**Background**

A company sets up and hires out inspection rooms beside machining shops. It needs a bridge coordinate measuring machine to check castings and machined parts. Operators change often, load by crane, and sometimes drive a machine to the end of its travel at full speed. A separate controller cabinet already exists.

**Goals**

- Measuring range 700 x 1000 x 660 mm (across, along, up).
- Workpieces up to 900 kg, centred in that range. Parts 750 mm wide and 600 mm high must pass under the raised probe.
- 2 kg of tooling on the ram, besides the probe.
- 500 mm/s and 1 m/s² on each axis.
- Length error within 3 µm + L/250 (L in mm) to ISO 10360-2, at 18 to 22 °C.
- No damage when an axis runs into its end at full speed. If power or air fails, the ram must not drop and the guides must not be scored.

**Constraints**

- 400 machines a year.
- Floor space 1450 x 1950 mm, height 3050 mm, all parts and travel included.
- Mass up to 1400 kg without cabinet and workpiece.
- Workpiece clamps use M8 screws.
- The probe is given: 62 mm across, 96 mm long, held by three M4 screws on a 40 mm circle. Its star stylus reaches 60 mm sideways and 118 mm down.
- The cabinet supplies 48 V for motors and 24 V for the rest.
- Shop air at 6 bar, at most 120 normal litres a minute.
- Dust and oil mist drift in from the shop. No cable may hang outside.
- The maker is a machine builder with sheet-metal and machining shops. Its mill can't work on the end of a part standing 900 mm tall, and its tumbler takes only small parts, so large edges are deburred by hand.

The designer's answer:

## What moves, and what it weighs

I estimate 64 kg for the bridge, 28 for the carriage with its tower, and 8 for the ram with probe. With 2 kg of tooling, Y moves 102 kg, X 38 kg and Z 10 kg. At 1 m/s² that asks 102, 38 and 10 N. The hard cases are a run into the end at 0.5 m/s, an emergency stop, and a failure of power or air.

## Four choices that set the layout

| Taken | Alternative | Why it loses |
|---|---|---|
| Bridge moves, work stands still | Table moves under a fixed bridge | A 1560 mm table needs 1000 mm more room: 2560 against 1950. Granite and work also weigh 1.8 t, not 102 kg |
| One dovetail, 100 mm wide, guides the bridge | Guide on both table edges, 1090 mm apart | Aluminium outgrows granite by about 17 µm/m per kelvin: 19 µm, against an 8 µm air film. Springs could take that up, but would bend the far leg |
| Toothed belts | Ball screws | A 16 mm screw of 20 mm lead must turn at 1500 rpm; over 1520 mm it whirls near 850. A thicker one would run, but its runout steers the bridge |
| Air cylinder balances the ram | Motor alone | It would hold 98 N all day, 0.30 of its rated 0.35 N m, and heat the tower |

The table is 200 mm thick and weighs 930 kg. Another 100 mm would add over 400 kg and break the mass limit.

The opening is about 856 mm wide. At the very ends of X travel, the star still clears the legs' planes by 12 mm or more.

## Floating on 26 pads

Ball rails would need no air, but their drag reverses with every move and would twist a bridge that is driven at one side. Flat air pads have no such drag, and their outflow keeps the tracks clean. Each tilts on a ball-ended M10 x 1 stud.

**Y, seven pads.** Two lie on the dovetail, four on its undercut flanks and one under the slim leg. Two flank pads are sprung to 600 N. The flanks lean 20 degrees, so they also pull the bridge down: 2 x 600 x sin 20° = 410 N on each top pad, before weight.

**X, nine pads.** The carriage passes in front of both legs, so it hooks round the beam. The beam's front slopes at 50 degrees, which lets one row of springs load every face. Three sprung pads pull down with 300 N, and the weight adds 373 N. The four slope pads then carry 673 / cos 50° / 4 = 262 N each, and the two back pads 401 N each, before the ram's overhang is added.

**Z, ten pads.** They stand in two tiers 232 mm apart; four are sprung to 240 N.

## Driving from one side

All axes share one drive: a 100 W motor, a 5 : 1 belt stage and an 18-tooth pulley of 14.3 mm pitch radius. Rated force is 0.35 x 5 x 0.95 / 0.0143 = 116 N. One pulley turn moves 90 mm, so 500 mm/s asks 1670 rpm of the motor.

| Axis | Needed | Rated | Peak limit |
|---|---|---|---|
| Y | 102 N | 116 N | 160 N |
| X | 38 N | 116 N | 135 N |
| Z | 10 N balanced, 108 N unbalanced | 116 N | 249 N |

Each belt run is set to 150 N, so neither goes slack at rated force, even with the slide close to its pulley. At Z's peak the short run may; tooth jump is to be tested.

The Y belt lies beside the dovetail. Even if all the moving mass sat at the ram's left end of travel, 970 mm away, 160 N would load the flanks by 160 x 970 / 415 = 374 N, under their 600 N. But one flank pad would then bear 600 + 374 / cos 20° = 998 N, and it lifts only 790 on half its 8 µm film; the film left must be worked out. Pitching is worse: the mass centre lies roughly 1.1 m above the belt, which takes about 420 N off one top pad. Preload and weight cover that, but not by much, so the amplifier is limited. A 2 mm sheet flexure joins belt and bridge, stiff along the belt and soft across it.

The pulley hangs 47.5 mm outside its front bearing. With the slide close to it, the belt pulls with up to 300 + 249 N. The bearings are 26.6 mm apart, so this alone loads the front one with up to 1530 N, against a 5.1 kN rating. The stage belt pulls at right angles to it and adds little.

## Holding the ram up

A 20 mm cylinder sits inside the ram, and its piston hangs from the tower on a hollow 8 mm rod. The ring area is 264 mm², so about 3 bar carries the ram and 3.7 bar ram and tooling. A spring-applied 4 N m brake holds 4 / 0.0143 = 279 N against 98 N.

## Pieces and processes at 400 a year

| Pieces | Material | Process, and what it asks |
|---|---|---|
| Table | granite | bought lapped, with bonded M8 inserts |
| Stand | S235, mainly 80 x 80 x 4 tube | sawn and welded |
| Wide leg, carriage | A356 | sand cast, milled; 1.2° draft both ways from the parting |
| Beam, ram | 6061-T6 | extruded, stretched, milled, ground, anodised (the ram hard), lapped; 1 mm stock on guide faces |
| Saddle, ram guide, flank brackets | 6061-T6 | extruded, sawn; saddle and guide also milled |
| Slim leg | 6063-T6, 60 x 120 x 4 tube | sawn; window milled |
| Air pads | 6061-T6 | milled, ground, hard anodised, lapped |
| Drive shafts; ball seats | C45; 100Cr6 | turned; seats hardened |
| Skirts; tower frame | DC01, 1.5 mm; 5052-H32, 3 mm | laser cut and folded |
| Nine covers | ABS, 3 mm | thermoformed; 1.2° draft, openings milled |
| Cylinder liner; rod; piston | 6061-T6; 304; acetal | sawn tube; sawn tube; turned |

Bought parts include motors, belts, brake, tape scales, read heads of 0.1 µm, shock absorbers, isolators and air units.

Two dowels in two round holes rarely both enter when the pieces are made apart, so each second dowel lies in a slot. The wide leg is too tall for the mill to slot, so it holds the dowels and the saddle has the slot. Tower frame and ram guide are reamed together instead, and stay a pair.

## Leads and air to three moving slides

Two trunk cables and the air main roll in an energy chain beside the dovetail; one trunk and the air go on in a second chain behind the beam. Three identical junction boards, one an axis, keep the chains down to that. The ram's two leads hang in a loop in the tower. A steel band and brushes close the guideway's top.

## Building and reaching it again

1. Weld the stand, and set the table on three isolators.
2. Fit the Y drive, then the saddle with its pads.
3. Add legs and beam; lap four blocks under the beam to square it.
4. Slide the carriage on from the left, then close that end.
5. Add ram, tower, leads and covers.

The slim leg's levelling stud is reached through a covered window. The base board comes out on a hatch at the rear.

## Check against the brief

| Target | Verdict |
|---|---|
| Range | Met: travel is 10 mm longer on each axis |
| 900 kg | Isolators met: the front pair takes about 1300 kg, up to about 750 of it on the right one, each rated 1200. Table sag to be tested |
| 750 x 600 mm parts | Met: 856 wide, 673 under the raised stylus |
| 2 kg on the ram | Met: 98 N in all, 116 N rated |
| 500 mm/s, 1 m/s² | Met on estimated masses. On Y, drag and rotor inertia may use up the 14 N left below rated force, but short peaks may reach 160 N |
| Length error | To be tested, after error mapping. An error budget, with the table's sag under 900 kg, has to come first. Table, beam and ram temperatures are read, and a socket takes a workpiece sensor |
| Run into the end | Missed if the braking fails, else to be tested. Switches start it 90 mm ahead on Y, 82 on X and 15 on Z, and the drives need 80, 35 and 5, or 8 on Z without its balance air. At Z's rubber buffers its switches would trip too late. Much further in, the ram's finger, 20 mm high, would no longer cover them at the ends. The controller also brakes each axis by its scale, from the same distances, so one dead switch doesn't let a slide run in. Switch and scale brake only a slide that is too fast to stop at 1 m/s² before its end, so normal moves still reach the whole range: on Y they pass the switch at up to 0.41 m/s, and 0.42 is allowed there. Until the reference mark is found it allows only 50 mm/s, from which stopping Y takes 8 N. If all that fails, the absorbers can take the energy (Y 15.3 of 20 J, X 6.4 of 9 J), but their force may tilt a slide until pads touch. On Y it will: stopping 102 kg in their 16 mm takes 800 N, five times the 160 N that a top pad just bears. So Y needs absorbers of at least 12.75 J / 160 N = 80 mm stroke, with the drive off, and 64 mm more room for them at each end; X's pad loads must be worked out. Z then hits its buffers, and once the upper one is squeezed by 5 mm, the ram's gland meets a collar on the piston rod, so these two need more room |
| Power or air failure | Ram met. The 2 litre reservoir gives 3 normal litres while falling 1.5 bar, about 2 s of float; to be tested |
| Space | Met: 1290 x 1740 x 2750 mm, within 1450 x 1950 x 3050 |
| Mass | Met: 1270 kg of 1400 |
| Air | To be tested: 26 orifices of 0.25 mm pass at most 3.5 l/min each, 91 in all. The balance cylinder draws 37 more while the ram rises at full speed. That makes 128 for up to 1.3 s, which the reservoir must level out, and the regulator bleeds |
| M8 clamps, probe, 48 and 24 V | Met: 20 M8 inserts in the table's top, three M4 screws on a 40 mm circle, 48 V motors and 24 V for the rest |
| Dust, cables | Cables met: none hangs free, though the chain behind the beam is open to the rear. Sealing against dust to be tested |
| Shop limits | Met for slots, not for end holes: wide leg (902 mm), ram (990), beam (1130) and housing side (1560) are too tall for the mill and need drill jigs, not designed yet. Skirts and long profiles need hand brushing |

Three more weak spots stay open. An emergency stop of two axes may thin a film to about 1 µm, an estimate to be tested; larger pads or gentler braking should be worked out before that. Three isolators let a heavy load on a rear corner tip the table, so two screws catch it after 4 mm; the load allowed there has yet to be calculated and marked on the table. The paired tower frame and ram guide can't be replaced singly; the buyer is to be asked whether spares in pairs will do.

design.py (build123d, millimetres) builds the pieces and their assembly, and ends with product, the parts list, where each made piece names the folder of its shop programs. Its other words: bodies: what moves as one, the first standing still; joins: how the copies of a body hold; joints: a tree, each at 0 in the pose drawn; stops: copies that meet at the end of a range; couples: gears, screws, belts and cables; springs: their two ends; cables: drawn only; order: each copy with the way it comes from, and how far; show: about six seconds of the product at work; bends: pressed aside as the other moves; carries: the load of its use; yearly: how many are made in a year; spec: the ratings, loads, sizes and flows of such a product; drives: what moves each axis; tools: tool points with their payload; tolerances: datums, sizes and fits that matter, by piece. Part 1 of 5:

FILE: design.py
"""Moving-bridge coordinate measuring machine, 700 x 1000 x 660, on air bearings and belt drives.

Structural pieces that exist once are drawn in the frame of their link; all others round their own origin.
Screw holes stand once, in the assembly plan below the pieces, and reach each piece through drill().
"""

import math
from collections import defaultdict, namedtuple
from contextlib import contextmanager
from functools import cache

from build123d import *


# ---------------------------------------------------------------- sizes

RAM_X, RAM_Y, RAM_Z = 18, -284, 1232  # middle of the ram's lower end
Y_RANGE, X_RANGE, Z_RANGE = (-435, 575), (-330, 380), (-270, 400)

# Granite table
TABLE_X, TABLE_Y, TABLE_Z = (-450, 640), (-800, 760), (540, 740)
RAIL_X, RAIL_W, RAIL_Z, FLANK_ANGLE = 575, 100, 680, 20  # dovetail
GROOVE_X, GROOVE_Z = 474, 620
INSERT_D, INSERT_L, INSERT_THREAD, INSERT_GROOVE, INSERT_SUNK = 14, 28, 20, (-18, -14), 0.5
INSERT_COLUMNS, INSERT_ROWS = range(-270, 331, 200), range(-620, 581, 300)
RATING_PLATE, RATING_AT, RATING_RIVETS, RIVET = (84, 44, 1), (-380, 642), (36, 16), (3, 6, 5.2, 1.8)  # rivet: shank, length, head, its height

# Stand
POST, POST_WALL, POST_Z = 80, 4, (65, 483)
POST_X, POST_Y = (-295, 400), (-375, 565)
TIE, TIE_WALL, TIE_Z = (40, 60), 3, 140
STAND_PLATE, STAND_PLATE_T = 90, 15
BEARER, BEARER_SHORT, BEARER_LONG = (40, 6), 210, 280
FOOT_D, FOOT_H, FOOT_STUD = 90, 22, 80
ISOLATOR_D, ISOLATOR_H, FRONT_SEAT_Y, REAR_SEAT_X, OUTRIGGER_L, TIP_GAP = 96, 42, -470, 59, 95, 4
PANEL_Z, PANEL_T = (200, 390), 2

# Skirts
SKIRT_X, SKIRT_Y, SKIRT_Z = (-400, 672), (-555, 640), (105, POST_Z[1] + BEARER[1])
SKIRT_T, SKIRT_FLANGE, SKIRT_SEAM_X, SKIRT_GAP = 1.5, 28, 505, 3
SKIRT_CORNER, SIDE_CORNER = 50, 20
COVE = [(603, 105), (613, 195, 150), (650, 268)]  # x, z, radius
SKIRT_TIE, SKIRT_SCREW_AT = (64, 30, 3), (520, 145)
WINDOW_X, WINDOW_Z = (-250, 340), (190, 400)
AIR_UNIT, AIR_UNIT_AT, PANEL_EYE, SOCKET_X, SOCKET_Z, SENSOR_SOCKET_AT = 40, (-110, 320), (40, 372), 300, (240, 295, 350), (35, 270)
HATCH, HATCH_AT, HATCH_LAP = (196, 156), (160, 295), 14
RESERVOIR, RESERVOIR_AT, RESERVOIR_FEET, RESERVOIR_OFF = (100, 280), (-120, 250), 100, 55

# Panels and profiles that are too large to tumble have their cut edges brushed
EDGE_BREAK, BAND_BREAK, LIP_R = 0.3, 0.2, 0.5  # the dies round the profiles' lips

# Thermoformed covers
COVER_T, DRAFT, PAINT = 3, 1.2, 0.08

# Guideway housing
HOUSING_X, HOUSING_Z, HOUSING_HALF, HOUSING_BULGE, HOUSING_R = 580, (515, 745), 133, 52, 240
HOUSING_T, RIM_X, RIM_T, SLOT_X, FLOOR_X = 3, (448, 480), 5, 670, 646
NOSE_Y, TAIL_Y, CROWN_R, CAP_EDGE = -880, 858, 420, 7
EYE_AT, EYE_R, EYE_TURN, EYE_TILT, EYE_LIP, EYE_TAPER, EYE_EDGE = (540, 636), 78, 133, 30, 14, 12, 4
BAND_HALF, BAND_Z, BAND_T, BAND_Y, BAND_DROP = 71, 737, 0.8, (-846, 790), 22
BRUSH_W, BRUSH_T, BRUSH_BACK = 17.8, 1, 6
BULKHEAD_T, BULKHEAD_X, BULKHEAD_FLANGE = 3, 490, 36
HOUSING_PORTS, PORT_BOSS, BULKHEAD_EYE = [(724, 572), (731, 630), (690, 735)], 8, (660, 534)
STOP_BAR, STOP_BAR_T, STOP_BAR_BOLTS, STOP_BAR_TURN = ((-18, 22), (-18, 128), 8), 10, [(10, 50), (0, 112)], (-12, 0)  # from the shock absorber; the front bar leans in toward the dovetail
BULKHEAD_BOLT, ANCHOR_ROOM = (510, 570), 4  # the bridge's cable anchor passes so far under the top screw port
SKID_D, SKID_L, SKID_Y, SKID_SCREWS = 25, 110, (-325, 150), 43
STOP_AT, STOP_HOLE, LEGEND = (8, 28), 16.2, (54, 0.3)

# Air pads
FILM = 0.008
TOP_PAD, LARGE_PAD, SMALL_PAD, PAD_H = (80, 72), (80, 48), (64, 32), 14  # on this film at 5 bar they lift 850, 600 and 310 N, and 1180, 790 and 440 N on half of it
LEAD_IN = 0.5  # on the pads, and on the end of each guide that enters them
PAD_GAP, PAD_WALL = 16, 16  # from the guide to the wall that holds the stud, and that wall
GALLERY_Z, PORT_DEPTH = 5, 6
ORIFICE_OD, ORIFICE_BORE, ORIFICE_L, ORIFICE_SUNK = 3, 0.25, 2.5, 0.03
PAD_GROOVE_W = 1
PAD_GROOVES = {TOP_PAD: (0.035, 8), LARGE_PAD: (0.02, 6), SMALL_PAD: (0.015, 8)}  # depth, and distance from the edge; a shallower groove starves the film, a deeper one hammers
SEAT_D, SEAT_H, SEAT_Z, SEAT_CONE = 12.5, 5, 8.5, 7
PAD_SCREW_AT, PAD_SCREW_THREAD, PAD_SCREW_PLAY = (14, 9), 8, 1  # a loose screw keeps each pad from turning, and on its stud until the guide is in
STUD_D, STUD_PITCH, STUD_L, BALL_R, STUD_NECK, STUD_KEY = 10, 1, 23.5, 4, 2, 5
DISC_OD, DISC_ID = 12.5, 6.2
DISCS = {"A": (0.7, 1, 0.8), "B": (0.5, 0.85, 0.65), "C": (0.35, 0.8, 0.65)}  # thickness, free and set height: 600 N on Y, 240 on Z, 100 on X
BARB_L, MANIFOLD, OUTLETS, OUTLET_Z, MANIFOLD_SCREW = 10, (80, 30, 15), range(-28, 29, 14), 8, (21, 9)

# Belt drive, the same on all axes
BELT_PITCH, BELT_W, BELT_TEETH = 5, 10, 18
STAGE_PITCH, STAGE_W, WHEEL_TEETH, PINION_TEETH, STAGE_TEETH = 3, 9, 80, 16, 106
TOOTH = {5: (1.17, 0.57, 2.06, 3.05), 3: (0.8, 0.38, 1.15, 1.9)}  # HTD: back, land, tooth depth, tooth width
MOTOR_AT, MOTOR_PLAY = 81.2, 3  # the centre distance of that stage, and how far it can be set
BELT_OUT, STAGE_OUT, BELT_RISE = 39.5, 13.5, 18  # belt planes from the housing's face, and from the idler's base
DRIVE_X, DRIVE_Y, DRIVE_H, DRIVE_STEP, DRIVE_WEB = (-30, 111), (-30, 45), 40, 50, 10
DRIVE_BOLTS, DRIVE_BOLT_Z, CAP_SCREW_R = (-22, 22), -32, 20
BEARING_ID, BEARING_OD, BEARING_W, BEARING_LIP, BEARING_SEAT, SHAFT_SEAT = 12, 28, 8, 4, 28.01, 12.005  # H7, k5
WAVE_WASHER_OD, WAVE_WASHER_ID, WAVE_WASHER_T, WAVE_WASHER_HIGH = 27.6, 23, 0.3, 1.4  # its working height
SHAFT_COLLAR, SHAFT_END = 16, 47
KEY_L, KEY_W, KEY_SUNK, HUB_KEYWAY = 16, 4, 2.5, 1.8  # DIN 6885 A
MOTOR_D, MOTOR_L, ENCODER_D, ENCODER_L, MOTOR_PILOT, MOTOR_SHAFT, MOTOR_PCD = 52, 95, 44, 25, 25, 6, 40
BRAKE_D, BRAKE_L, BRAKE_PCD, BRAKE_BORE, BRAKE_HUB, BRAKE_PLATE_T = 87, 36.3, 72, 11, (24, 18), 10
BEARING_CAP = (54, 4)
TENSIONER, TENSIONER_SLOTS, TENSIONER_PLAY = (100, 30, 10), (38, 68), 8
CLAMP_L, CLAMP_T, CLAMP_Y, CLAMP_SCREWS, CLAMP_SQUEEZE = 32, 7, (-6, 14), (5, 9.5), 0.2
FLEXURE_T, FLEXURE_W, FLEXURE_SCREWS = 2, 70, 25
ARM_T, ARM_NECK, ARM_FOOT, ARM_N, ARM_SCREWS = 3, 16, (8, 32), (43, 59), (10, 24)
BUFFER_D, BUFFER_H = 20, 20
ABSORBERS = {  # thread, pitch, length, stroke, how far the tip stands out of its wall, joules
    "Y": (14, 1.5, 78, 16, 20, 20),  # the bridge brings 13 J at full speed
    "X": (12, 1, 59, 12, 28, 9),  # the carriage 5 J
}
SWITCH_L, SWITCH_OUT, SWITCH_GAP = 30, 16, 3  # the slides pass them sideways, and they are set on their threads
SWITCH_ARM, SWITCH_REACH, SWITCH_ARM_SCREWS = (122, 34, 24, 3), 110, (14, 26)  # leg, foot, width, thickness
SCALE_W, SCALE_T, HEAD, HEAD_SCREWS = 8, 0.2, (36, 14, 13.5), 9
GROMMETS, GROMMET_LIP, GROMMET_BARB = {12: (8, 16), 20: (15, 25)}, 2, 0.6  # hole: bore, flange
ANCHOR, ANCHOR_LANES, ANCHOR_MID, ANCHOR_SCREWS = (16, 30, 44), (16, 28, 38), 27, 10.5
CHAIN_SIDES, CHAIN_H, CHAIN_END_L, CHAIN_END_SCREWS = (8, 44), 22, 30, 9  # energy chains; sides and lanes count from the anchor's foot
PLUG_WAY = 18  # a read head's plug passes this hole
DOWEL_D, DOWEL_FITS = 6, (5.98, 6.02)  # reamed tight in one piece, and to slide in the next
DOWEL_SLOT_L = 8  # the second dowel of a pair lies in a slot that points at the first
CABLE_CLAMP, CABLE_CLAMP_T = (16, 36, 13), 1.5

# Bridge foot
SADDLE_Y, SADDLE_HALF, WEB_IN, WEB_TOP = (-345, 165), 91, 75, 750
SADDLE_Z = RAIL_Z + PAD_GAP
WEB_Y, CABLE_GAP, MANIFOLD_Y, HOSE_DROPS, Y_ANCHOR_AT = (-339, 150), (-80, 45), -10, (61, 66), (-102, 711)  # a finger has room between the webs' ends and the bulkheads
UNDER_TABLE_Y, LEG_ANCHOR_AT, Y_CHAIN = 40, (20, 1100), (-25, -345)  # y of the chain's fixed end, and of its bend
Y_PADS, FLANK_DROP, BRACKET_L, BRACKET_BOLTS, BRACKET_LIP, BOLT_OFF = (-295, 120), 30, 50, (61, 15), (54, 14), 83
Y_SCALE_X, Y_HEAD_Y, Y_STOP_X, Y_STOP_Z = 617, -120, (610, 550), 702
Y_BELT_X, Y_BELT_Z, Y_BELT_SPAN, Y_CLAMP_Y = TABLE_X[1] + BELT_RISE, 583, 1520, -150
CAST_STOCK = 3

# Wide leg and its cover
COLUMN_X, COLUMN_FRONT, COLUMN_REAR, COLUMN_WALL = (503, 623), -135, (90, -20), 8
LEG_FLANGE_T, LEG_TOP, SOLE_Y, CROWN_Y = 16, 1652, (-262, 95), (-142, -12)
SOLE_BOLTS, CROWN_BOLTS, SOLE_DOWELS, CROWN_DOWEL_OFF = (-245, -100, 60), (-120, -40), (30, -215), 13
LEG_TOOLING = [(-105, 880), (30, 920), (-105, 1520), (-45, 1520)]  # y, z of the holes that it is bolted by for milling
LEG_COVER_X, LEG_COVER_Z, LEG_FRONT, LEG_SEAM = (470, 678), (751, 1650), -150, -110
TOE_Y, TOE_Z, KNEE_Z = -372, 792, 858
LEG_BACK = [(160, 751), (160, 1090, 1300), (20, 1650)]  # y, z, radius
TOE_PLATE, TOE_PLATE_R, TOE_SCREWS, TOE_SCREW_Z = (130, 28, 2), (2, 13), 38, 768
SQUARING, SQUARING_X = (32, 40, 8), (489, 661)
BRACKET_W, BRACKET_LEG, BRACKET_FLANGE, BRACKET_HOLES, BRACKET_T = 24, 110, 24, (85, 100), 2

# Slim leg
SLIM, SLIM_WALL, SLIM_AT, SLIM_Z = (60, 120), 4, (-420, -96), (744, 1648)
SLIM_PAD_Y, FOOT_BLOCK = -11, (50, 80, PAD_WALL)
SLIM_WINDOW, WINDOW_COVER, WINDOW_Z_MID = (40, 80), (44, 112, 1.5), 802
HEAD_REACH, SPIGOT_H, HEAD_BOLTS, HEAD_DOWELS = 30, 20, 35, 52
CHANNEL_Y, CHANNEL_Z, CHANNEL_T = (-140, -40), (1578.5, 1645), 1.5
CROSS_HOSE, HOSE_SLOT = (-70, 1605), 8  # y, z of the hose in that channel, and its slot in the leg's back cover

# Beam; places on its slope are given as s up the slope and n off it
BEAM_X, BEAM_Y, BEAM_Z = (-452, 678), (-196, -10), (1660, 1850)
SLOPE_Z, SLOPE_ANGLE = 1688, 50
BEAM_WALL, BEAM_FLOOR = 10, 16
BEAM_PORTS = [(-176, 1682), (-28, 1678), (-28, 1830)]
HUMP = [(48, 0), (60, 37, 22), (148, 37, 50), (170, 0)]  # s, n, radius
HUMP_T, SLIT, HUMP_FEET = 2, (77, 84), (51, 166)
HUMP_SCREWS_X, HUMP_SCREW_S, HUMP_SHELF, HUMP_RECESS = (-420, 290), 149, (143, 20), 9  # shelf: s of its edge, and n
KEEPER_OFF = 3.55  # an M4 head just clears the beam's end
LEFT_PLATE_T, RIGHT_PLATE_T, LEFT_PLATE_UNDER = 8, 10, 5
CAP_OUTLINE = [(-218, 1670, 7), (-50, 1606, 6), (-48, 1576, 7), (34, 1576, 7), (36, 1692, 40), (102, 1772, 120), (118, 1858, 12), (-62, 1860, 10)]
LEFT_CAP_X, RIGHT_CAP_X, CAP_STEP_X, DOME_X = (-453, -488), (640, 801), 682, (-478, 772)
CAP_SCREWS, DIMPLE = [(-112, 1741), (62, 1830), (-5, 1612)], (11, 7, 5)  # each screw's dimple: radius at rim and floor, depth
X_BELT_S, X_BELT_SPAN, X_CLAMP_X = 97.5, 1125, 230
X_SCALE_Z, X_STOP_AT = 1775, (14, 1782)
TRAY_X, TRAY_REAR, TRAY_Z, TRAY_LIP, TRAY_T, TRAY_SCREW_Z = (-400, 560), 72, 1684, 22, 1.5, 1670
X_CHAIN = (55, -166)  # x of the chain's fixed end, and of its bend

# Carriage; x counts from the ram's axis
CARRIAGE_X, CARRIAGE_PARTING, CARRIAGE_TOP, CARRIAGE_FOOT = (-112, 205), 44, 1870, 1760
X_PADS, LOW_TRACK, HIGH_TRACK, HIGH_PADS, BACK_PAD_Z, UNDER_PAD_Y = (-84, 150), 25, 190, (-84, 96), 1812, -179
X_HEAD_X, HEAD_SHIM_T, X_ANCHOR_AT, LAND, Z_MANIFOLD_Z = 90, 2, (10, 1845), (44, 28, 46), 1735
CARRIAGE_ARCH = [(42, 16, 4), (52, 42, 14), (152, 42, 30), (168, 16, 4)]  # s, n, radius, over the belt cover
CARRIAGE_SHELL, BOSS_WALL = 62, 14
COWL_X, COWL_REAR, COWL_EDGE = (-128, 227), -60, 10
COWL_TOP, COWL_BOTTOM = 1884, 1568
COWL_FRONT = [(-283, None, 45), (-424, 1662, 118), (-335, None, 70)]  # y, z, radius, from the top down
COWL_NOTCH_Y, COWL_GAP, COWL_SCREW = -160, 4, (152, -104)
HOOD_HALF, HOOD_OUTLINE = 104, [(-121, 2014), (-58, 2014, 14), (-12, 1973, 6), (72, 1973, 10), (80, 1874)]
HOOD_CORNER = [(-104, -4), (-18, 80)]  # x, y: its left rear corner is cut off
HOOD_FLOOR_Y, HOOD_FLOOR_T, HOOD_NOTCH = (6, 78), 2, ((27, 92), 40)

# Tower
TOWER_HALF, TOWER_REAR, TOWER_TOP = 107, -123, 2750
TOWER_FRONT = [(1700, -373), (1960, -372), (2220, -365), (2490, -352), (2760, -335)]  # z, y
TOWER_HEM = [(-380, 1700), (-250, 1874)]
TOWER_BACK_Z, TOWER_BACK_T, TOWER_SCREWS_Z = (2006, 2742), 2, (2060, 2370, 2665)
GUIDE_WALL, GUIDE_R, GUIDE_FILL, GUIDE_Z, Z_TIERS = 10, 20, 14, (1628, 1940), (1668, 1900)
GUIDE_BOLTS_X, GUIDE_BOLTS_Z, REAR_PADS_X, Z_HEAD_Z = 32, (1735, 1840), 20, 1785
GUIDE_DOWELS_Z, STRAP_SCREWS_Z, STRAP_DOWELS_Z = (1712, 1848), (1800, 1850, 1925), (1820, 1905)
FRAME_T, FRAME_Y, FRAME_Z, FRAME_STRAP = 3, (-300, -174), (1962, 2720), (-268, -232, 1785)
Z_BELT_X, Z_BELT_SPAN, TOWER_STANDOFF = 20, 775, 45
TOP_BAR, TOP_BAR_Z, TOP_BUFFER_X, Z_BUFFER_AT = (30, 12), 2670, 29, 54
Z_SWITCH_X, Z_SWITCH_AHEAD = 52, 15  # the ram brakes in 5, or in 8 without its balance air; its finger still covers the switch at the end

# Ram and probe
RAM, RAM_WALL, RAM_FILL, RAM_L, RAM_SCREWS = 80, 7, 12, 990, 31
PROBE_PLATE, PROBE_PLATE_T, RAM_CAP_T = 79, 8, 20
Z_SCALE_Y, RAM_SENSOR_DEEP = -30, 100
PROBE_D, PROBE_L, STEM_D, STEM_L, STAR_REACH, TIP_REACH, RUBY_D = 62, 96, 12, 76, 60, 42, 5
PROBE_WINDOW = (18, (-80, -48), 45)  # width, z, and its turn from the front
PROBE_LEAD_AT, RAM_VENT_AT, PROBE_SCREW_R = (-8, 26), (-24, -10), 20

# Counterbalance
LINER_OD, LINER_ID, LINER_L, LINER_SUNK = 25, 20, 735, 8
ROD_D, ROD_WALL, ROD_Z, ROD_THREADS, REBOUND = 8, 2, (1924, 2712), (16, 12), (18, 8, 3)
PISTON_D, PISTON_L, GLAND = 19.6, 26, (34, 3)
SPRING_OD, SPRING_WIRE, SPRING_L, SPRING_FREE, SPRING_COILS = 20, 2.2, 26, 33.5, 4
DAMPER_D, HANGER_D, HANGER_H = (20.4, 32), 14, 10
PISTON_GROOVE, ROD_GROOVE, GLAND_SCREW_R = (15.6, 2.65), (12.4, 2.6), 12
SLIDE_RING, ROD_BUSH, LINER_LEAD_IN = (0.4, 2.4), (10, 8), 1  # PTFE rings slide; the O-rings behind them stand still, squeezed by a tenth

# Axis board
BOARD, BOARD_HOLES, BOARD_RISE = (124, 84, 1.6), (112, 30), 8
SOCKET_BACK, PEG_D, PEG_AHEAD = 9.8, 3, 4.32  # Micro-Fit 3.0 headers: first row from the edge, and their pegs
SOCKETS = {  # along the lower (-1) or upper edge; each kind of lead has a plug of its own kind
    "trunk": (-37, -1), "power": (1, -1), "motor": (22, -1), "encoder": (39, -1), "coil": (53, -1),
    "head 1": (-50, 1), "head 2": (-30, 1), "limit 1": (-13, 1), "limit 2": (0, 1), "contacts": (14, 1), "pressure": (28, 1), "heat 1": (41, 1), "heat 2": (52, 1),
}
PEGS = {"trunk": 14.35, "power": 3.85, "head 1": 2.35, "head 2": 2.35, "encoder": 0, "contacts": 0, "coil": 0}  # from the header's middle

# Sizes that follow from these
X, Y, Z = Vector(1, 0, 0), Vector(0, 1, 0), Vector(0, 0, 1)
UP_SLOPE = Vector(0, math.cos(math.radians(SLOPE_ANGLE)), math.sin(math.radians(SLOPE_ANGLE)))
OFF_SLOPE = Vector(0, -UP_SLOPE.Z, UP_SLOPE.Y)
LEAN = math.tan(math.radians(DRAFT))
BELT_R = BELT_TEETH * BELT_PITCH / (2 * math.pi)
BELT_BACK = BELT_R + TOOTH[BELT_PITCH][0]
GUIDE_HALF = RAM / 2 + PAD_GAP + GUIDE_WALL
CARRIAGE_FRONT, CARRIAGE_REAR = RAM_Y + GUIDE_HALF, BEAM_Y[1] + PAD_GAP + PAD_WALL
CARRIAGE_BOTTOM = BEAM_Z[0] - PAD_GAP - PAD_WALL
COLUMN_PARTING, LEG_MID = sum(COLUMN_X) / 2, sum(LEG_COVER_X) / 2
TOWER_BACK_Y = FRAME_Y[1] + FRAME_T + TOWER_STANDOFF
CLAMP_FACE = CLAMP_SQUEEZE - TOOTH[BELT_PITCH][1]
RAM_TOP = PROBE_PLATE_T + RAM_L
SEAT_APEX = SEAT_H - SEAT_CONE / 2
STOP_BLOCK_X = RAM_X + X_RANGE[1] + CARRIAGE_X[1] + ABSORBERS["X"][4]
CUT = Mode.SUBTRACT
ON_FACE = (Align.CENTER, Align.CENTER, Align.MIN)
UNDER_FACE = (Align.CENTER, Align.CENTER, Align.MAX)

# ---------------------------------------------------------------- drawing aids

Bore = namedtuple("Bore", "at along d depth tap tap_depth pitch sink ream", defaults=(0, 0, 0, 0, 0))
PITCH = {3: 0.5, 4: 0.7, 5: 0.8, 6: 1, 8: 1.25, 10: 1.5, 12: 1.75, 16: 2}
CLEARANCE = {3: 3.4, 4: 4.5, 5: 5.5, 6: 6.6, 8: 9}
bores = defaultdict(list)  # piece: its holes, in its own coordinates


def tapped(at, along, size, length, pitch=None):
    """A hole with that length of full thread, drilled two pitches deeper."""
    pitch = pitch or PITCH[size]
    return Bore(Vector(at), Vector(along), round(size - pitch + 0.01, 1), length + 2 * pitch, size, length, pitch)


def frame(at, z, x=None):
    return Location(Plane(origin=Vector(at), z_dir=Vector(z), x_dir=x))


def point(place, *at):
    return (place * Pos(*at)).position


def heading(place, way):
    return point(place, *way) - place.position


def slope(s, n=0, x=0):
    return Vector(x, BEAM_Y[0], SLOPE_Z) + UP_SLOPE * s + OFF_SLOPE * n


def on_slope(corners):
    """Corners (s, n, radius) as (y, z, radius)."""
    return [(slope(s, n).Y, slope(s, n).Z, *r) for s, n, *r in corners]


def slope_at(n, y=None, z=None):
    """Where the line n off the slope reaches that y or z."""
    s = (y - slope(0, n).Y) / UP_SLOPE.Y if z is None else (z - slope(0, n).Z) / UP_SLOPE.Z
    return slope(s, n).Y, slope(s, n).Z


def across_x(x):
    """Sketch (y, z); extrudes toward +x."""
    return Plane.YZ.offset(x)


def across_y(y):
    """Sketch (x, z); extrudes toward -y."""
    return Plane.XZ.offset(-y)


def outline(corners):
    """The face within corners (u, v) or (u, v, radius)."""
    points, turns = [Vector(*c[:2]) for c in corners], []
    for k, (here, corner) in enumerate(zip(points, corners)):
        if len(corner) < 3 or corner[2] <= 0:
            turns.append([here])
            continue
        back, on = (points[k - 1] - here).normalized(), (points[(k + 1) % len(points)] - here).normalized()
        half = math.acos(back.dot(on)) / 2
        reach = corner[2] / math.tan(half)
        turns.append([here + back * reach, here + (back + on).normalized() * corner[2] * (1 / math.sin(half) - 1), here + on * reach])
    edges = []
    for turn, after in zip(turns, turns[1:] + turns[:1]):
        if len(turn) == 3:
            edges.append(Edge.make_three_point_arc(*turn))
        if (after[0] - turn[-1]).length > 1e-6:
            edges.append(Edge.make_line(turn[-1], after[0]))
    face = Face(Wire(edges))
    return face if face.normal_at().Z > 0 else -face


def shifted(corners, by, closed=True):
    """Corners moved to the left of their direction, with radii to suit."""
    points, moved = [Vector(*c[:2]) for c in corners], []
    for k, (here, corner) in enumerate(zip(points, corners)):
        before = (here - points[k - 1]).normalized() if closed or k else None
        after = (points[(k + 1) % len(points)] - here).normalized() if closed or k < len(points) - 1 else before
        before = after if before is None else before
        there = here + Z.cross(before + after) * (by / (1 + before.dot(after)))
        moved.append((there.X, there.Y, *(r - by * math.copysign(1, before.cross(after).Z) for r in corner[2:])))
    return moved


def inset(corners, by):
    area = sum(a[0] * b[1] - b[0] * a[1] for a, b in zip(corners, corners[1:] + corners[:1]))
    return shifted(corners, by if area > 0 else -by)


def rectangle(u, v, *radius):
    return [(u[0], v[0], *radius), (u[1], v[0], *radius), (u[1], v[1], *radius), (u[0], v[1], *radius)]


def about(middle, half):
    return middle - half, middle + half


def prism(plane, corners, length, mode=Mode.ADD):
    extrude(plane * outline(corners), amount=abs(length), dir=plane.z_dir * math.copysign(1, length), mode=mode)


def block(x, y, z, mode=Mode.ADD):
    prism(Plane.XY.offset(z[0]), rectangle(x, y), z[1] - z[0], mode)


def turned(profile, mode=Mode.ADD):
    """Revolves corners (r, z) about z."""
    revolve(Plane.XZ * outline(profile), axis=Axis.Z, mode=mode)


def bent(plane, path, thickness, length):
    """Sheet along an open path, on its left; radii are those of the path's own face."""
    prism(plane, path + shifted(path, thickness, closed=False)[::-1], length)


def break_edges(sheet, thickness, size):
    """Chamfers the edges between a sheet's two sides and its cut faces, which are no wider than it is thick."""
    if size:
        cuts = [face for face in sheet.faces() if 2 * face.area < thickness * sum(edge.length for edge in face.edges())]
        rims = [edge for face in cuts for edge in face.edges()]
        chamfer([edge for edge in rims if rims.count(edge) == 1], size)


def break_ends(profile, axis):
    """Chamfers both sawn ends of a profile that runs along that axis."""
    faces = profile.faces().sort_by(axis)
    chamfer(faces[0].edges() + faces[-1].edges(), EDGE_BREAK)


def drafted(plane, corners, depth):
    """The solid that rises from corners, its walls leaning in by the draft."""
    return Solid.make_loft([(plane * outline(corners)).outer_wire(), (plane.offset(depth) * outline(inset(corners, abs(depth) * LEAN))).outer_wire()], ruled=True)


trims = defaultdict(list)  # cover: (plane, corners, depth) of what is milled away after forming


def trim(name):
    for plane, corners, depth in trims[name]:
        prism(plane, corners, -depth, CUT)


slots = defaultdict(list)  # piece: (plane, depth) of its slots for dowels
DOWEL_SLOT = rectangle(about(0, DOWEL_SLOT_L / 2), about(0, DOWEL_FITS[1] / 2), DOWEL_FITS[1] / 2)


def drill(name):
    """Cuts the holes and slots of that piece; a thread is plain, at its major diameter."""
    for plane, depth in slots[name]:
        prism(plane, DOWEL_SLOT, depth, CUT)
    tools = []
    for hole in bores[name]:
        r = (hole.ream or hole.d) / 2
        mouth = [(hole.tap / 2, 0), (hole.tap / 2, hole.tap_depth), (r, hole.tap_depth)] if hole.tap else [(r, 0)]
        if hole.sink:
            mouth = [(hole.sink / 2, 0), (r, hole.sink / 2 - r)]
        profile = [(0, -0.5), (mouth[0][0], -0.5), *mouth, (r, hole.depth), (0, hole.depth + 0.6 * r)]
        tools.append(frame(hole.at, hole.along) * Solid.revolve(Plane.XZ * outline(profile), 360, Axis.Z))
    if tools:
        add(tools, mode=CUT)


# ---------------------------------------------------------------- stand and skirts


def box_tube(name, w, h, wall, length):
    with BuildPart() as tube:
        with BuildSketch():
            RectangleRounded(w, h, 2 * wall)
            RectangleRounded(w - 2 * wall, h - 2 * wall, wall, mode=CUT)
        extrude(amount=length)
        drill(name)
    return tube.part


def flat(name, w, h, thickness, radius=0):
    with BuildPart() as plate:
        prism(Plane.XY, rectangle(about(0, w / 2), about(0, h / 2), radius), thickness)
        drill(name)
    return plate.part


LONG_SPAN, CROSS_SPAN = POST_Y[1] - POST_Y[0] - POST, POST_X[1] - POST_X[0] - POST


def make_stand_post():
    return box_tube("Stand post", POST, POST, POST_WALL, POST_Z[1] - POST_Z[0])


def make_long_rail():
    return box_tube("Long rail", POST, POST, POST_WALL, LONG_SPAN)


def make_cross_rail():
    return box_tube("Cross rail", POST, POST, POST_WALL, CROSS_SPAN)


def make_outrigger():
    """Brings a front isolator forward, under the measuring range."""
    return box_tube("Outrigger", POST, POST, POST_WALL, OUTRIGGER_L)


def make_long_tie():
    return box_tube("Long tie", *TIE, TIE_WALL, LONG_SPAN)


def make_cross_tie():
    return box_tube("Cross tie", *TIE, TIE_WALL, CROSS_SPAN)


def make_stand_plate():
    return flat("Stand plate", STAND_PLATE, STAND_PLATE, STAND_PLATE_T, 8)


def make_short_bearer():
    return flat("Short bearer", *BEARER, BEARER_SHORT)


def make_long_bearer():
    return flat("Long bearer", *BEARER, BEARER_LONG)


def skirt_flange(start, along, length, z, up, edge, width=SKIRT_FLANGE):
    """A flange folded in from a skirt's upper (up = 1) or lower edge; the skirt's inside lies left of along."""
    plane = Plane(origin=(*start, z), x_dir=Z.cross(along), z_dir=along)
    path = [(width, 0), (0, 0, 2 * SKIRT_T), (0, -2 * SKIRT_T * up - up)]
    with BuildPart() as flange:
        bent(plane, path[::up], SKIRT_T, length)
        break_edges(flange, SKIRT_T, edge)
    add(flange.part)


def skirt_wall(path, top):
    bent(Plane.XY.offset(SKIRT_Z[0] + 2 * SKIRT_T), path, SKIRT_T, top - SKIRT_Z[0] - 4 * SKIRT_T)


def make_front_skirt(edge=EDGE_BREAK):
    """Front and left side in one, round a rolled corner."""
    (left, _), (front, rear), top, clear = SKIRT_X, SKIRT_Y, SKIRT_Z[1] + SKIRT_T, SKIRT_CORNER + 10
    with BuildPart() as skirt:
        skirt_wall([(left, rear), (left, front, SKIRT_CORNER), (SKIRT_SEAM_X, front)], top)
        break_edges(skirt, SKIRT_T, edge)
        for z, up in ((top, 1), (SKIRT_Z[0], -1)):
            skirt_flange((left + clear, front), X, SKIRT_SEAM_X - left - clear, z, up, edge)
            skirt_flange((left, rear), -Y, rear - front - clear, z, up, edge)
        drill("Front skirt")
    return skirt.part


def make_rear_skirt(edge=EDGE_BREAK):
    left, rear, top = SKIRT_X[0] + SKIRT_GAP, SKIRT_Y[1], SKIRT_Z[1] + SKIRT_T
    with BuildPart() as skirt:
        skirt_wall([(SKIRT_SEAM_X, rear), (left, rear)], top)
        prism(across_y(rear), rectangle(WINDOW_X, WINDOW_Z, 20), SKIRT_T, CUT)  # the service panel is reached here
        break_edges(skirt, SKIRT_T, edge)
        for z, up in ((top, 1), (SKIRT_Z[0], -1)):
            skirt_flange((SKIRT_SEAM_X, rear), -X, SKIRT_SEAM_X - left - SKIRT_FLANGE, z, up, edge)
        drill("Rear skirt")
    return skirt.part


def make_side_skirt(edge=EDGE_BREAK):
    right, (front, rear), top, seam = SKIRT_X[1], SKIRT_Y, SKIRT_Z[1] + 2 * SKIRT_T, SKIRT_SEAM_X + SKIRT_GAP
    with BuildPart() as skirt:
        bent(Plane.XY.offset(SKIRT_Z[0]), [(seam, front), (right, front, SIDE_CORNER), (right, rear, SIDE_CORNER), (seam, rear)], SKIRT_T, top - 2 * SKIRT_T - SKIRT_Z[0])
        prism(across_y(rear), [*COVE, (right, COVE[-1][1]), (right, SKIRT_Z[0])], rear - front, CUT)
        break_edges(skirt, SKIRT_T, edge)
        skirt_flange((right, front + SIDE_CORNER + 5), Y, rear - front - 2 * SIDE_CORNER - 10, top, 1, edge, 2 * SKIRT_FLANGE)
        drill("Side skirt")
    return skirt.part


def make_cove_panel(edge=EDGE_BREAK):
    """The dark toe cove; it hangs behind the side skirt."""
    (x, z), top = COVE[-1], SKIRT_Z[1] + SKIRT_T
    with BuildPart() as cove:
        bent(across_y(SKIRT_Y[1] - 2), [*COVE[:-1], (x, z, SIDE_CORNER), (x, top, 2 * SKIRT_T), (x - SKIRT_FLANGE - 6, top)], SKIRT_T, SKIRT_Y[1] - SKIRT_Y[0] - 4)
        break_edges(cove, SKIRT_T, edge)
        drill("Cove panel")
    return cove.part


def make_skirt_tie():
    return flat("Skirt tie", *SKIRT_TIE, 3)


def make_board_hatch():
    """Carries the base board, and comes out with it through the rear skirt's window."""
    return flat("Board hatch", *HATCH, PANEL_T, 5)


def make_service_panel(edge=EDGE_BREAK):
    with BuildPart() as panel:
        prism(across_y(POST_Y[1] - POST / 2), rectangle((POST_X[0] - 25, POST_X[1] + 25), PANEL_Z, 5), PANEL_T)
        prism(across_y(POST_Y[1] - POST / 2), rectangle(*[about(at, size / 2 - HATCH_LAP) for at, size in zip(HATCH_AT, HATCH)], 5), PANEL_T, CUT)
        break_edges(panel, PANEL_T, edge)
        drill("Service panel")
    return panel.part


# ---------------------------------------------------------------- table


def make_granite_table():
    neck = RAIL_W / 2 - (RAIL_Z - GROOVE_Z) * math.tan(math.radians(FLANK_ANGLE))
    (left, right), (bottom, top) = TABLE_X, TABLE_Z
    dovetail = [(RAIL_X + neck, GROOVE_Z), (RAIL_X + RAIL_W / 2, RAIL_Z, 1.5), (RAIL_X - RAIL_W / 2, RAIL_Z, 1.5), (RAIL_X - neck, GROOVE_Z)]
    with BuildPart() as table:
        prism(across_y(TABLE_Y[1]), [(left, bottom, 2), (right, bottom, 2), (right, GROOVE_Z, 2), *dovetail, (GROOVE_X, GROOVE_Z), (GROOVE_X, top, 2), (left, top, 2)], TABLE_Y[1] - TABLE_Y[0])
        front = table.faces().sort_by(Axis.Y)[0]
        chamfer([edge for edge in front.edges() if edge.center().X > GROOVE_X + 1 and edge.center().Z > GROOVE_Z + 1], LEAD_IN)
        drill("Granite table")
    return table.part


def make_table_insert():
    """M8 x 1.25 for clamps and fixtures; the groove keys the bond."""
    r, (low, high) = INSERT_D / 2, INSERT_GROOVE
    with BuildPart() as insert:
        turned([(0, -INSERT_L), (r - 0.5, -INSERT_L), (r, 0.5 - INSERT_L), (r, low), (r - 1, low), (r - 1, high), (r, high), (r, -0.5), (r - 0.5, 0), (0, 0)])
        drill("Table insert")
    return insert.part


bores["Table insert"].append(tapped((0, 0, 0), -Z, 8, INSERT_THREAD))


def make_rating_plate():
    return flat("Rating plate", *RATING_PLATE, 2)


# ---------------------------------------------------------------- guideway housing

HOUSING_MID = sum(HOUSING_Z) / 2
BARREL = [corner for side in (1, -1) for corner in [(HOUSING_X + side * HOUSING_HALF, HOUSING_Z[0], 12), (HOUSING_X + side * (HOUSING_HALF + HOUSING_BULGE), HOUSING_MID, HOUSING_R), (HOUSING_X + side * HOUSING_HALF, HOUSING_Z[1], 12)][::side]]
HOUSING_RIMS = {-1: TABLE_Y[0] - 1, 1: TABLE_Y[1] + 1}
EYE_DEEP = Vector(math.cos(math.radians(EYE_TURN)), 0, math.sin(math.radians(EYE_TURN)))
EYE_NORMAL = EYE_DEEP * math.sin(math.radians(EYE_TILT)) - Y * math.cos(math.radians(EYE_TILT))
EYE_FLOOR = Plane(origin=Vector(EYE_AT[0], NOSE_Y, EYE_AT[1]) - EYE_DEEP * EYE_LIP, x_dir=EYE_DEEP.cross(-Y), z_dir=EYE_NORMAL)
STOP_BUTTON = Location(EYE_FLOOR) * Pos(*STOP_AT)


def housing_end(way, wall=0, past=0):
    """The solid under the nose (way = -1) or the tail, less a wall, and run on past its rim."""
    rim, tip = HOUSING_RIMS[way] - way * past, NOSE_Y if way < 0 else TAIL_Y
    with BuildPart() as end:
        add(drafted(across_y(rim), inset(BARREL, wall - past * LEAN), rim - tip - way * 5))
        with Locations((HOUSING_X, tip - way * CROWN_R, HOUSING_MID)):
            Cylinder(CROWN_R - wall, 4 * HOUSING_HALF, rotation=(0, 90, 0), mode=Mode.INTERSECT)
        fillet(max(end.faces(), key=lambda face: way * face.center().Y).edges(), CAP_EDGE - wall)
        if way < 0:
            add(eye(wall), mode=CUT)
            crown = max(end.faces(), key=lambda face: len(face.inner_wires()))
            fillet(crown.inner_wires()[0].edges(), EYE_EDGE - wall)
    return end.part


def eye(wall):
    """The scoop that shelters the stop button: a cone with a slanted floor."""
    taper, r = math.tan(math.radians(EYE_TAPER)), EYE_R + wall / math.cos(math.radians(EYE_TAPER))
    with BuildPart() as scoop:
        with Locations(frame((EYE_AT[0], NOSE_Y - 5, EYE_AT[1]), Y, X)):
            Cone(r + 5 * taper, r - 70 * taper, 75, align=ON_FACE)
        split(bisect_by=EYE_FLOOR.offset(-wall), keep=Keep.TOP)
        fillet(scoop.faces().filter_by(GeomType.PLANE).sort_by(Axis.Y)[-1].edges().filter_by(GeomType.ELLIPSE), EYE_EDGE + wall)
    return scoop.part


def floor_of(way):
    """The outer face of the nose's or tail's floor, with z into the cover."""
    return Plane(origin=(0, HOUSING_RIMS[way], HOUSING_Z[0]), x_dir=X, z_dir=Z - Y * way * LEAN)


trims["Housing nose"].append((floor_of(-1).offset(HOUSING_Z[1] - HOUSING_Z[0] + 1), rectangle((RIM_X[1], SLOT_X), (BAND_Y[0] - HOUSING_RIMS[-1] - 6, 20), 6), 8))


def make_housing_nose():
    with BuildPart() as nose:
        add(housing_end(-1))
        add(housing_end(-1, COVER_T, 1), mode=CUT)
        trim("Housing nose")
        drill("Housing nose")
    return nose.part


def make_housing_tail():
    with BuildPart() as tail:
        add(housing_end(1))
        add(housing_end(1, COVER_T, 1), mode=CUT)
        drill("Housing tail")
    return tail.part


def housing_section():
    """Outer rim, bulged side and cable floor, with three screw ports."""
    path = [(FLOOR_X, HOUSING_Z[0]), *BARREL[:3], (SLOT_X, HOUSING_Z[1])]
    ports = [outline(rectangle(about(x, PORT_BOSS), about(z, PORT_BOSS), PORT_BOSS)) for x, z in HOUSING_PORTS[:-1]]
    (x, z), under = HOUSING_PORTS[-1], Y_ANCHOR_AT[1] + ANCHOR[1] / 2 + ANCHOR_ROOM
    ports.append(outline(rectangle(about(x, PORT_BOSS), (under, z + PORT_BOSS), z - under)))
    wall = outline(path + shifted(path, HOUSING_T, closed=False)[::-1])
    section = (wall + ports).face()
    crotches = [corner for corner in section.vertices() if all(any(face.outer_wire().distance_to(corner) < 0.001 for face in faces) for faces in ([wall], ports))]
    section = section.fillet_2d(2, crotches)
    return section.fillet_2d(LIP_R, [corner for corner in section.vertices() if min(abs(corner.X - x) for x in (FLOOR_X, SLOT_X)) < 0.001])


def make_housing_side():
    with BuildPart() as side:
        extrude(across_y(TABLE_Y[0]) * housing_section(), amount=TABLE_Y[1] - TABLE_Y[0], dir=Y)
        break_ends(side, Axis.Y)
        drill("Housing side")
    return side.part


def make_housing_rim():
    return flat("Housing rim", RIM_X[1] - RIM_X[0], RIM_T, TABLE_Y[1] - TABLE_Y[0])


def make_dust_band(edge=BAND_BREAK):
    """Hung between the bulkheads; it runs through the bridge's foot, over two skids."""
    top, drop, radius = BAND_Z + BAND_T, BAND_Z - BAND_DROP, 2 * BULKHEAD_T + BAND_T
    front = [(BAND_Y[0] - BAND_T, top, radius), (BAND_Y[0] - BAND_T, drop)]
    with BuildPart() as band:
        bent(across_x(RAIL_X - BAND_HALF), [(BAND_Y[1] + BAND_T, drop), (BAND_Y[1] + BAND_T, top, radius), *front], BAND_T, 2 * BAND_HALF)
        bent(across_x(RIM_X[1] + 1), [(TABLE_Y[0] - BULKHEAD_T - 1, top), *front], BAND_T, SLOT_X - RIM_X[1] - 2)  # this end fills the nose's notch
        break_edges(band, BAND_T, edge)
        drill("Dust band")
    return band.part


def make_slot_brush():
    """Two meet over each slot beside the band."""
    reach, (front, rear) = BRUSH_BACK + RAIL_X - SADDLE_HALF - RIM_X[1], WEB_Y
    with BuildPart() as brush:
        block((0, BRUSH_W), (TABLE_Y[0] + 1, TABLE_Y[1] - 1), about(0, BRUSH_T / 2))
        prism(Plane.XY.offset(-BRUSH_T), [(reach - 0.5, front - 1), (BRUSH_W + 1, front - 8), (BRUSH_W + 1, rear + 8), (reach - 0.5, rear + 1)], 2 * BRUSH_T, CUT)
    return brush.part


def make_band_skid():
    with BuildPart() as skid:
        Cylinder(SKID_D / 2, SKID_L, align=ON_FACE)
        drill("Band skid")
    return skid.part


def bulkhead(name, way):
    """Closes the housing at one end of the table, and carries its side, its cap, the band and a switch."""
    face, lip, t = TABLE_Y[way > 0], BAND_Y[way > 0], BULKHEAD_T
    floor = [point(Location(floor_of(way)), 0, way * run, COVER_T) for run in (BULKHEAD_FLANGE, -1)]
    low, high = floor[1].Z + 2 * t + 1, BAND_Z - 2 * t
    foot, shoulder = SLOT_X - 40, RAIL_X + BAND_HALF + 8
    edge = inset(BARREL, COVER_T + 1)[:3]
    with BuildPart() as plate:
        prism(across_y(face), [(BULKHEAD_X, low), (foot + t, low), (foot + t, edge[0][1]), *edge, (shoulder, edge[2][1]), (shoulder, high), (BULKHEAD_X, high)], -way * t)
        bent(across_x(BULKHEAD_X), [(face, low), (face, floor[1].Z, 2 * t), (floor[0].Y, floor[0].Z)][::way], t, foot - BULKHEAD_X)
        bent(across_x(RAIL_X - BAND_HALF), [(lip, BAND_Z - BAND_DROP), (lip, BAND_Z, 2 * t), (face, BAND_Z, 2 * t), (face, high - 1)][::way], t, 2 * BAND_HALF)
        if way > 0:
            prism(across_y(face), rectangle((RAIL_X - 1, Y_BELT_X + 22), (Y_BELT_Z - 34, RAIL_Z + 20), 4), -t, CUT)  # the drive stands here
        drill(name)
    return plate.part


def make_front_bulkhead():
    return bulkhead("Front bulkhead", -1)


def make_rear_bulkhead():
    return bulkhead("Rear bulkhead", 1)


def make_stop_bar():
    """Holds a shock absorber of the bridge, and takes its force down to the granite."""
    with BuildPart() as bar:
        prism(Plane.XY, rectangle(*STOP_BAR), STOP_BAR_T)
        drill("Stop bar")
    return bar.part


def make_switch_arm():
    """Holds a limit switch beside a slide's path. Its foot lies on z = 0, and the face toward the slide on x = 0."""
    leg, foot, width, t = SWITCH_ARM
    with BuildPart() as arm:
        bent(across_y(width / 2), [(0, leg), (0, 0, 2 * t), (foot, 0)], t, width)
        drill("Switch arm")
    return arm.part


# ---------------------------------------------------------------- air pads


def pad(name, length, width):
    """Air enters the gallery at either end, leaves through the orifice and spreads along the groove."""
    depth, margin = PAD_GROOVES[length, width]
    groove, long, wide = PAD_GROOVE_W, length - 2 * margin, width - 2 * margin
    with BuildPart() as body:
        prism(Plane.XY, rectangle(about(0, length / 2), about(0, width / 2), 4), PAD_H)
        chamfer(body.faces().sort_by(Axis.Z)[0].edges(), LEAD_IN)
        with BuildSketch():
            RectangleRounded(long + groove, wide + groove, 4 + groove / 2)
            RectangleRounded(long - groove, wide - groove, 4 - groove / 2, mode=CUT)
            Rectangle(groove, wide)
            if width > SMALL_PAD[1]:
                Rectangle(long, groove)
        extrude(amount=depth, mode=CUT)
        with Locations((0, 0, SEAT_Z)):
            Cylinder(SEAT_D / 2 + 0.1, PAD_H, align=ON_FACE, mode=CUT)
        drill(name)
    return body.part


def gallery(length, z, meet=0):
    """Drilled from both ends, with an M5 port in each."""
    return [tapped((end * length / 2, 0, z), -X * end, 5, PORT_DEPTH)._replace(depth=length / 2 + 0.5 + end * meet) for end in (1, -1)]


PADS = {"Top pad": TOP_PAD, "Large pad": LARGE_PAD, "Small pad": SMALL_PAD}
for name, (length, _) in PADS.items():
    bores[name] += [*gallery(length, GALLERY_Z), Bore(Vector(), Z, ORIFICE_OD - 0.2, GALLERY_Z - 0.5, ream=ORIFICE_OD - 0.03), tapped((*PAD_SCREW_AT, PAD_H), -Z, 3, PAD_SCREW_THREAD)]


def make_top_pad():
    return pad("Top pad", *TOP_PAD)


def make_large_pad():
    return pad("Large pad", *LARGE_PAD)


def make_small_pad():
    return pad("Small pad", *SMALL_PAD)


SEAT_PROFILE = [(0, 0), (SEAT_D / 2 - 0.3, 0), (SEAT_D / 2, 0.3), (SEAT_D / 2, SEAT_H - 0.3), (SEAT_D / 2 - 0.3, SEAT_H), (SEAT_CONE / 2, SEAT_H), (0, SEAT_APEX)]
STUD_PROFILE = [(0, -BALL_R), (BALL_R, -BALL_R, BALL_R), (BALL_R, STUD_NECK - 1), (STUD_D / 2, STUD_NECK), (STUD_D / 2, STUD_L - 0.6), (STUD_D / 2 - 0.6, STUD_L), (0, STUD_L)]
bores["Pad stud"].append(Bore(Z * STUD_L, -Z, STUD_KEY, STUD_KEY + 2))


def make_ball_seat():
    with BuildPart() as seat:
        turned(SEAT_PROFILE)
    return seat.part


def make_pad_stud():
    """Ball end, M10 x 1, hexagon socket; its origin is the ball's centre."""
    with BuildPart() as stud:
        turned(STUD_PROFILE)
        drill("Pad stud")
        socket(STUD_L, STUD_KEY, STUD_KEY)
    return stud.part


def socket(top, key, depth):
    with BuildSketch(Plane.XY.offset(top), mode=Mode.PRIVATE) as hexagon:
        RegularPolygon(key / 2, 6, major_radius=False)
    extrude(hexagon.sketch, amount=-depth, mode=CUT)


bores["Manifold"] += [*gallery(MANIFOLD[0], OUTLET_Z - 1, 7), *[tapped((x, side * MANIFOLD[1] / 2, OUTLET_Z), -Y * side, 5, PORT_DEPTH)._replace(depth=MANIFOLD[1] / 2 - 1.5) for side in (1, -1) for x in OUTLETS]]


def make_manifold():
    return flat("Manifold", *MANIFOLD)


# ---------------------------------------------------------------- belt drive

HOUSING_OUTLINE = rectangle(DRIVE_X, DRIVE_Y, 4)
MOTOR_SCREWS = [*[(x, 0) for x in about(MOTOR_AT, MOTOR_PCD / 2)], *[(MOTOR_AT, y) for y in about(0, MOTOR_PCD / 2)]]  # none lies under the belt
MOTOR_SLOTS = [rectangle(about(x, (MOTOR_PLAY + CLEARANCE[4]) / 2), about(y, CLEARANCE[4] / 2), CLEARANCE[4] / 2) for x, y in MOTOR_SCREWS]
BEARINGS_Z = (-BEARING_LIP - BEARING_W, WAVE_WASHER_HIGH - DRIVE_H)


def make_drive_housing():
    """Both bearings slide in from behind, and a wave washer holds them against the lip; the motor hangs behind the web, on slots that set its belt."""
    with BuildPart() as housing:
        prism(Plane.XY, HOUSING_OUTLINE, -DRIVE_H)
        block((DRIVE_STEP, DRIVE_X[1]), DRIVE_Y, (-DRIVE_H, -DRIVE_WEB), CUT)
        turned([(0, 0), (BEARING_OD / 2 - 2, 0), (BEARING_OD / 2 - 2, -BEARING_LIP), (BEARING_SEAT / 2, -BEARING_LIP), (BEARING_SEAT / 2, 0.4 - DRIVE_H), (BEARING_SEAT / 2 + 0.4, -DRIVE_H), (0, -DRIVE_H)], CUT)
        with Locations((MOTOR_AT, 0)):
            Hole((MOTOR_PILOT + MOTOR_PLAY) / 2)
        for slot in MOTOR_SLOTS:
            prism(Plane.XY, slot, -DRIVE_WEB, CUT)
        drill("Drive housing")
    return housing.part

def shaft_profile(tail):
    """A collar between the two bearing seats; tail is what lies behind the rear one."""
    r, end, collar = SHAFT_SEAT / 2, BEARING_ID / 2 - 0.015, SHAFT_COLLAR / 2
    front, rear = BEARINGS_Z[0], BEARINGS_Z[1] + BEARING_W
    return [*tail, (r, 0.5 - DRIVE_H), (r, rear), (collar, rear), (collar, front), (r, front), (r, -BEARING_LIP), (end, -BEARING_LIP), (end, SHAFT_END - 0.5), (end - 0.5, SHAFT_END), (0, SHAFT_END)]


BRAKE_Z = -DRIVE_H - BRAKE_PLATE_T
BRAKE_END = BRAKE_Z - BRAKE_HUB[1] - 3
DRIVE_SHAFT = shaft_profile([(0, -DRIVE_H), (BEARING_ID / 2 - 0.5, -DRIVE_H)])
BRAKE_SHAFT = shaft_profile([(0, BRAKE_END), (BRAKE_BORE / 2 - 0.5, BRAKE_END), (BRAKE_BORE / 2 - 0.01, BRAKE_END + 0.5), (BRAKE_BORE / 2 - 0.01, -DRIVE_H)])
PULLEY_KEYS, BRAKE_KEY = [(BEARING_ID, out - 4.5) for out in (STAGE_OUT, BELT_OUT)], (BRAKE_BORE, BRAKE_Z - BRAKE_HUB[1] / 2)  # diameter, z
KEY_OUTLINE = rectangle(about(0, KEY_L / 2), about(0, KEY_W / 2), KEY_W / 2)


def keyway(d, z):
    """The floor of a shaft's keyway."""
    return Plane(origin=(0, KEY_SUNK - d / 2, z), x_dir=Z, z_dir=-Y)


def shaft(profile, keys):
    with BuildPart() as body:
        turned(profile)
        for key in keys:
            prism(keyway(*key), KEY_OUTLINE, KEY_W, CUT)
    return body.part


def make_drive_shaft():
    return shaft(DRIVE_SHAFT, PULLEY_KEYS)


def make_brake_shaft():
    return shaft(BRAKE_SHAFT, [*PULLEY_KEYS, BRAKE_KEY])


def ring(name, outside, inside, thickness):
    with BuildPart() as disc:
        Cylinder(outside / 2, thickness, align=ON_FACE)
        Hole(inside / 2)
        drill(name)
    return disc.part


BEARING_SPACER = (26.9, 23.7, BEARINGS_Z[0] - BEARINGS_Z[1] - BEARING_W)  # DN 20 pipe


def make_bearing_spacer():
    """Passes the wave washer's force from one outer ring to the other."""
    return ring("Bearing spacer", *BEARING_SPACER)


def make_bearing_cap():
    return ring("Bearing cap", BEARING_CAP[0], BEARING_OD - 4, BEARING_CAP[1])


def make_brake_plate():
    """Bearing cap and friction face in one."""
    return ring("Brake plate", BRAKE_D, BEARING_OD - 3, BRAKE_PLATE_T)


def make_tensioner():
    length, width, thickness = TENSIONER
    with BuildPart() as plate:
        with BuildSketch():
            with Locations(((length - width) / 2, 0)):
                SlotOverall(length, width)
            with Locations(*[(x, 0) for x in TENSIONER_SLOTS]):
                SlotCenterToCenter(TENSIONER_PLAY, CLEARANCE[8], mode=CUT)
        extrude(amount=thickness)
        drill("Tensioner")
    return plate.part


IDLER_SPACER = (16, CLEARANCE[8], FRAME_T + TENSIONER[2])


def make_idler_spacer():
    """Carries the Z idler through the tower frame, whose tensioner lies behind it."""
    return ring("Idler spacer", *IDLER_SPACER)


CLAMP_STEP = BELT_W / 2 + 0.5
CLAMP_GROOVES = [(k + 0.5) * BELT_PITCH for k in range(-3, 3)]
CLAMP_GROOVE = (3.1, TOOTH[BELT_PITCH][2] + CLAMP_SQUEEZE + 0.1)


def make_belt_clamp():
    """Grips six teeth of an HTD 5M belt; z = 0 is the pitch line, and the step keeps the screws from crushing the belt."""
    top, (width, depth) = TOOTH[BELT_PITCH][0], CLAMP_GROOVE
    with BuildPart() as clamp:
        block(about(0, CLAMP_L / 2), CLAMP_Y, (top - CLAMP_T, top))
        block(about(0, CLAMP_L), (CLAMP_Y[0], CLAMP_STEP), (CLAMP_FACE, top), CUT)
        for x in CLAMP_GROOVES:
            prism(Plane.XY.offset(CLAMP_FACE - depth), rectangle(about(x, width / 2), (CLAMP_Y[0] - width, BELT_W / 2 + width / 2), width / 2), CLAMP_T, CUT)
        drill("Belt clamp")
    return clamp.part


def make_bridge_flexure():
    """Stiff along the belt and soft across it, so that the belt can't steer the bridge."""
    side, low = RAIL_X + SADDLE_HALF + FLEXURE_T, Y_BELT_Z + BELT_BACK
    with BuildPart() as flexure:
        bent(across_y(Y_CLAMP_Y + FLEXURE_W / 2), [(Y_BELT_X - CLAMP_Y[1], low), (side, low, 2 * FLEXURE_T), (side, SADDLE_Z + PAD_WALL + 14)], FLEXURE_T, FLEXURE_W)
        drill("Bridge flexure")
    return flexure.part


ARM_TIP = X_CLAMP_X + CLAMP_L / 2 - CARRIAGE_X[1]
ARM_BLADE = [(BELT_RISE + CLAMP_Y[0], 0, 2), (ARM_N[1], 0, 1), (ARM_N[1], ARM_NECK, 2), (BELT_RISE + CLAMP_Y[1] + 1, ARM_NECK, 6), (BELT_RISE + CLAMP_Y[1] + 1, ARM_TIP, 2), (BELT_RISE + CLAMP_Y[0], ARM_TIP, 2)]
ARM_POST = rectangle(ARM_N, (0, ARM_FOOT[0]), 1)


def make_belt_arm():
    """Its foot lies on the carriage's end, and its blade reaches the X belt through the slit of the cover; x runs off the slope."""
    with BuildPart() as arm:
        prism(Plane.XY, ARM_BLADE, -ARM_T)
        prism(Plane.XY, ARM_POST, ARM_FOOT[1])
        drill("Belt arm")
    return arm.part


# ---------------------------------------------------------------- bridge

SADDLE_X = about(RAIL_X, SADDLE_HALF)
WEBS = [((SADDLE_X[0], RAIL_X - WEB_IN), WEB_Y), ((RAIL_X + WEB_IN, SADDLE_X[1]), (WEB_Y[0], CABLE_GAP[0])), ((RAIL_X + WEB_IN, SADDLE_X[1]), (CABLE_GAP[1], WEB_Y[1]))]


def make_saddle():
    """The bridge's foot, an extruded channel; the dust band passes between its webs."""
    with BuildPart() as saddle:
        block(SADDLE_X, SADDLE_Y, (SADDLE_Z, SADDLE_Z + PAD_WALL))
        for x, y in WEBS:
            block(x, y, (SADDLE_Z, WEB_TOP))
        drill("Saddle")
    return saddle.part


TILT = math.radians(FLANK_ANGLE)
FLANK = frame((RAIL_W / 2 - FLANK_DROP * math.sin(TILT), 0, -PAD_GAP - FLANK_DROP * math.cos(TILT)), (math.cos(TILT), 0, -math.sin(TILT)), Y)
_heel, _toe, _knee = (point(FLANK, 0, v, h) for v, h in ((-16, PAD_GAP), (-16, PAD_GAP + PAD_WALL), (16, PAD_GAP + PAD_WALL)))
FLANK_BRACKET = [(_heel.X, _heel.Z, 2), (_toe.X, _toe.Z, 2), (_knee.X, _knee.Z, 2), (SADDLE_HALF, _knee.Z - (SADDLE_HALF - _knee.X) * math.tan(TILT), 2), (SADDLE_HALF, 0, 1)]
FLANK_BRACKET += [(BRACKET_LIP[0], 0, 1), (BRACKET_LIP[0], -BRACKET_LIP[1], 1), (_heel.X - (_heel.Z + BRACKET_LIP[1]) * math.tan(TILT), -BRACKET_LIP[1], 2)]


def make_flank_bracket():
    """Holds a pad against the dovetail's flank; its origin lies over the middle of the rail."""
    with BuildPart() as bracket:
        prism(across_y(BRACKET_L / 2), FLANK_BRACKET, BRACKET_L)
        drill("Flank bracket")
    return bracket.part


SOLE_Z, CROWN_Z = (WEB_TOP, WEB_TOP + LEG_FLANGE_T), (LEG_TOP - LEG_FLANGE_T, LEG_TOP)
COLUMN = [(COLUMN_FRONT, SOLE_Z[1]), (COLUMN_REAR[0], SOLE_Z[1]), (COLUMN_REAR[1], CROWN_Z[0]), (COLUMN_FRONT, CROWN_Z[0])]
BOLT_SEATS = [(SADDLE_X[0], COLUMN_X[0] - 1), (RAIL_X + WEB_IN - 2, SADDLE_X[1])]
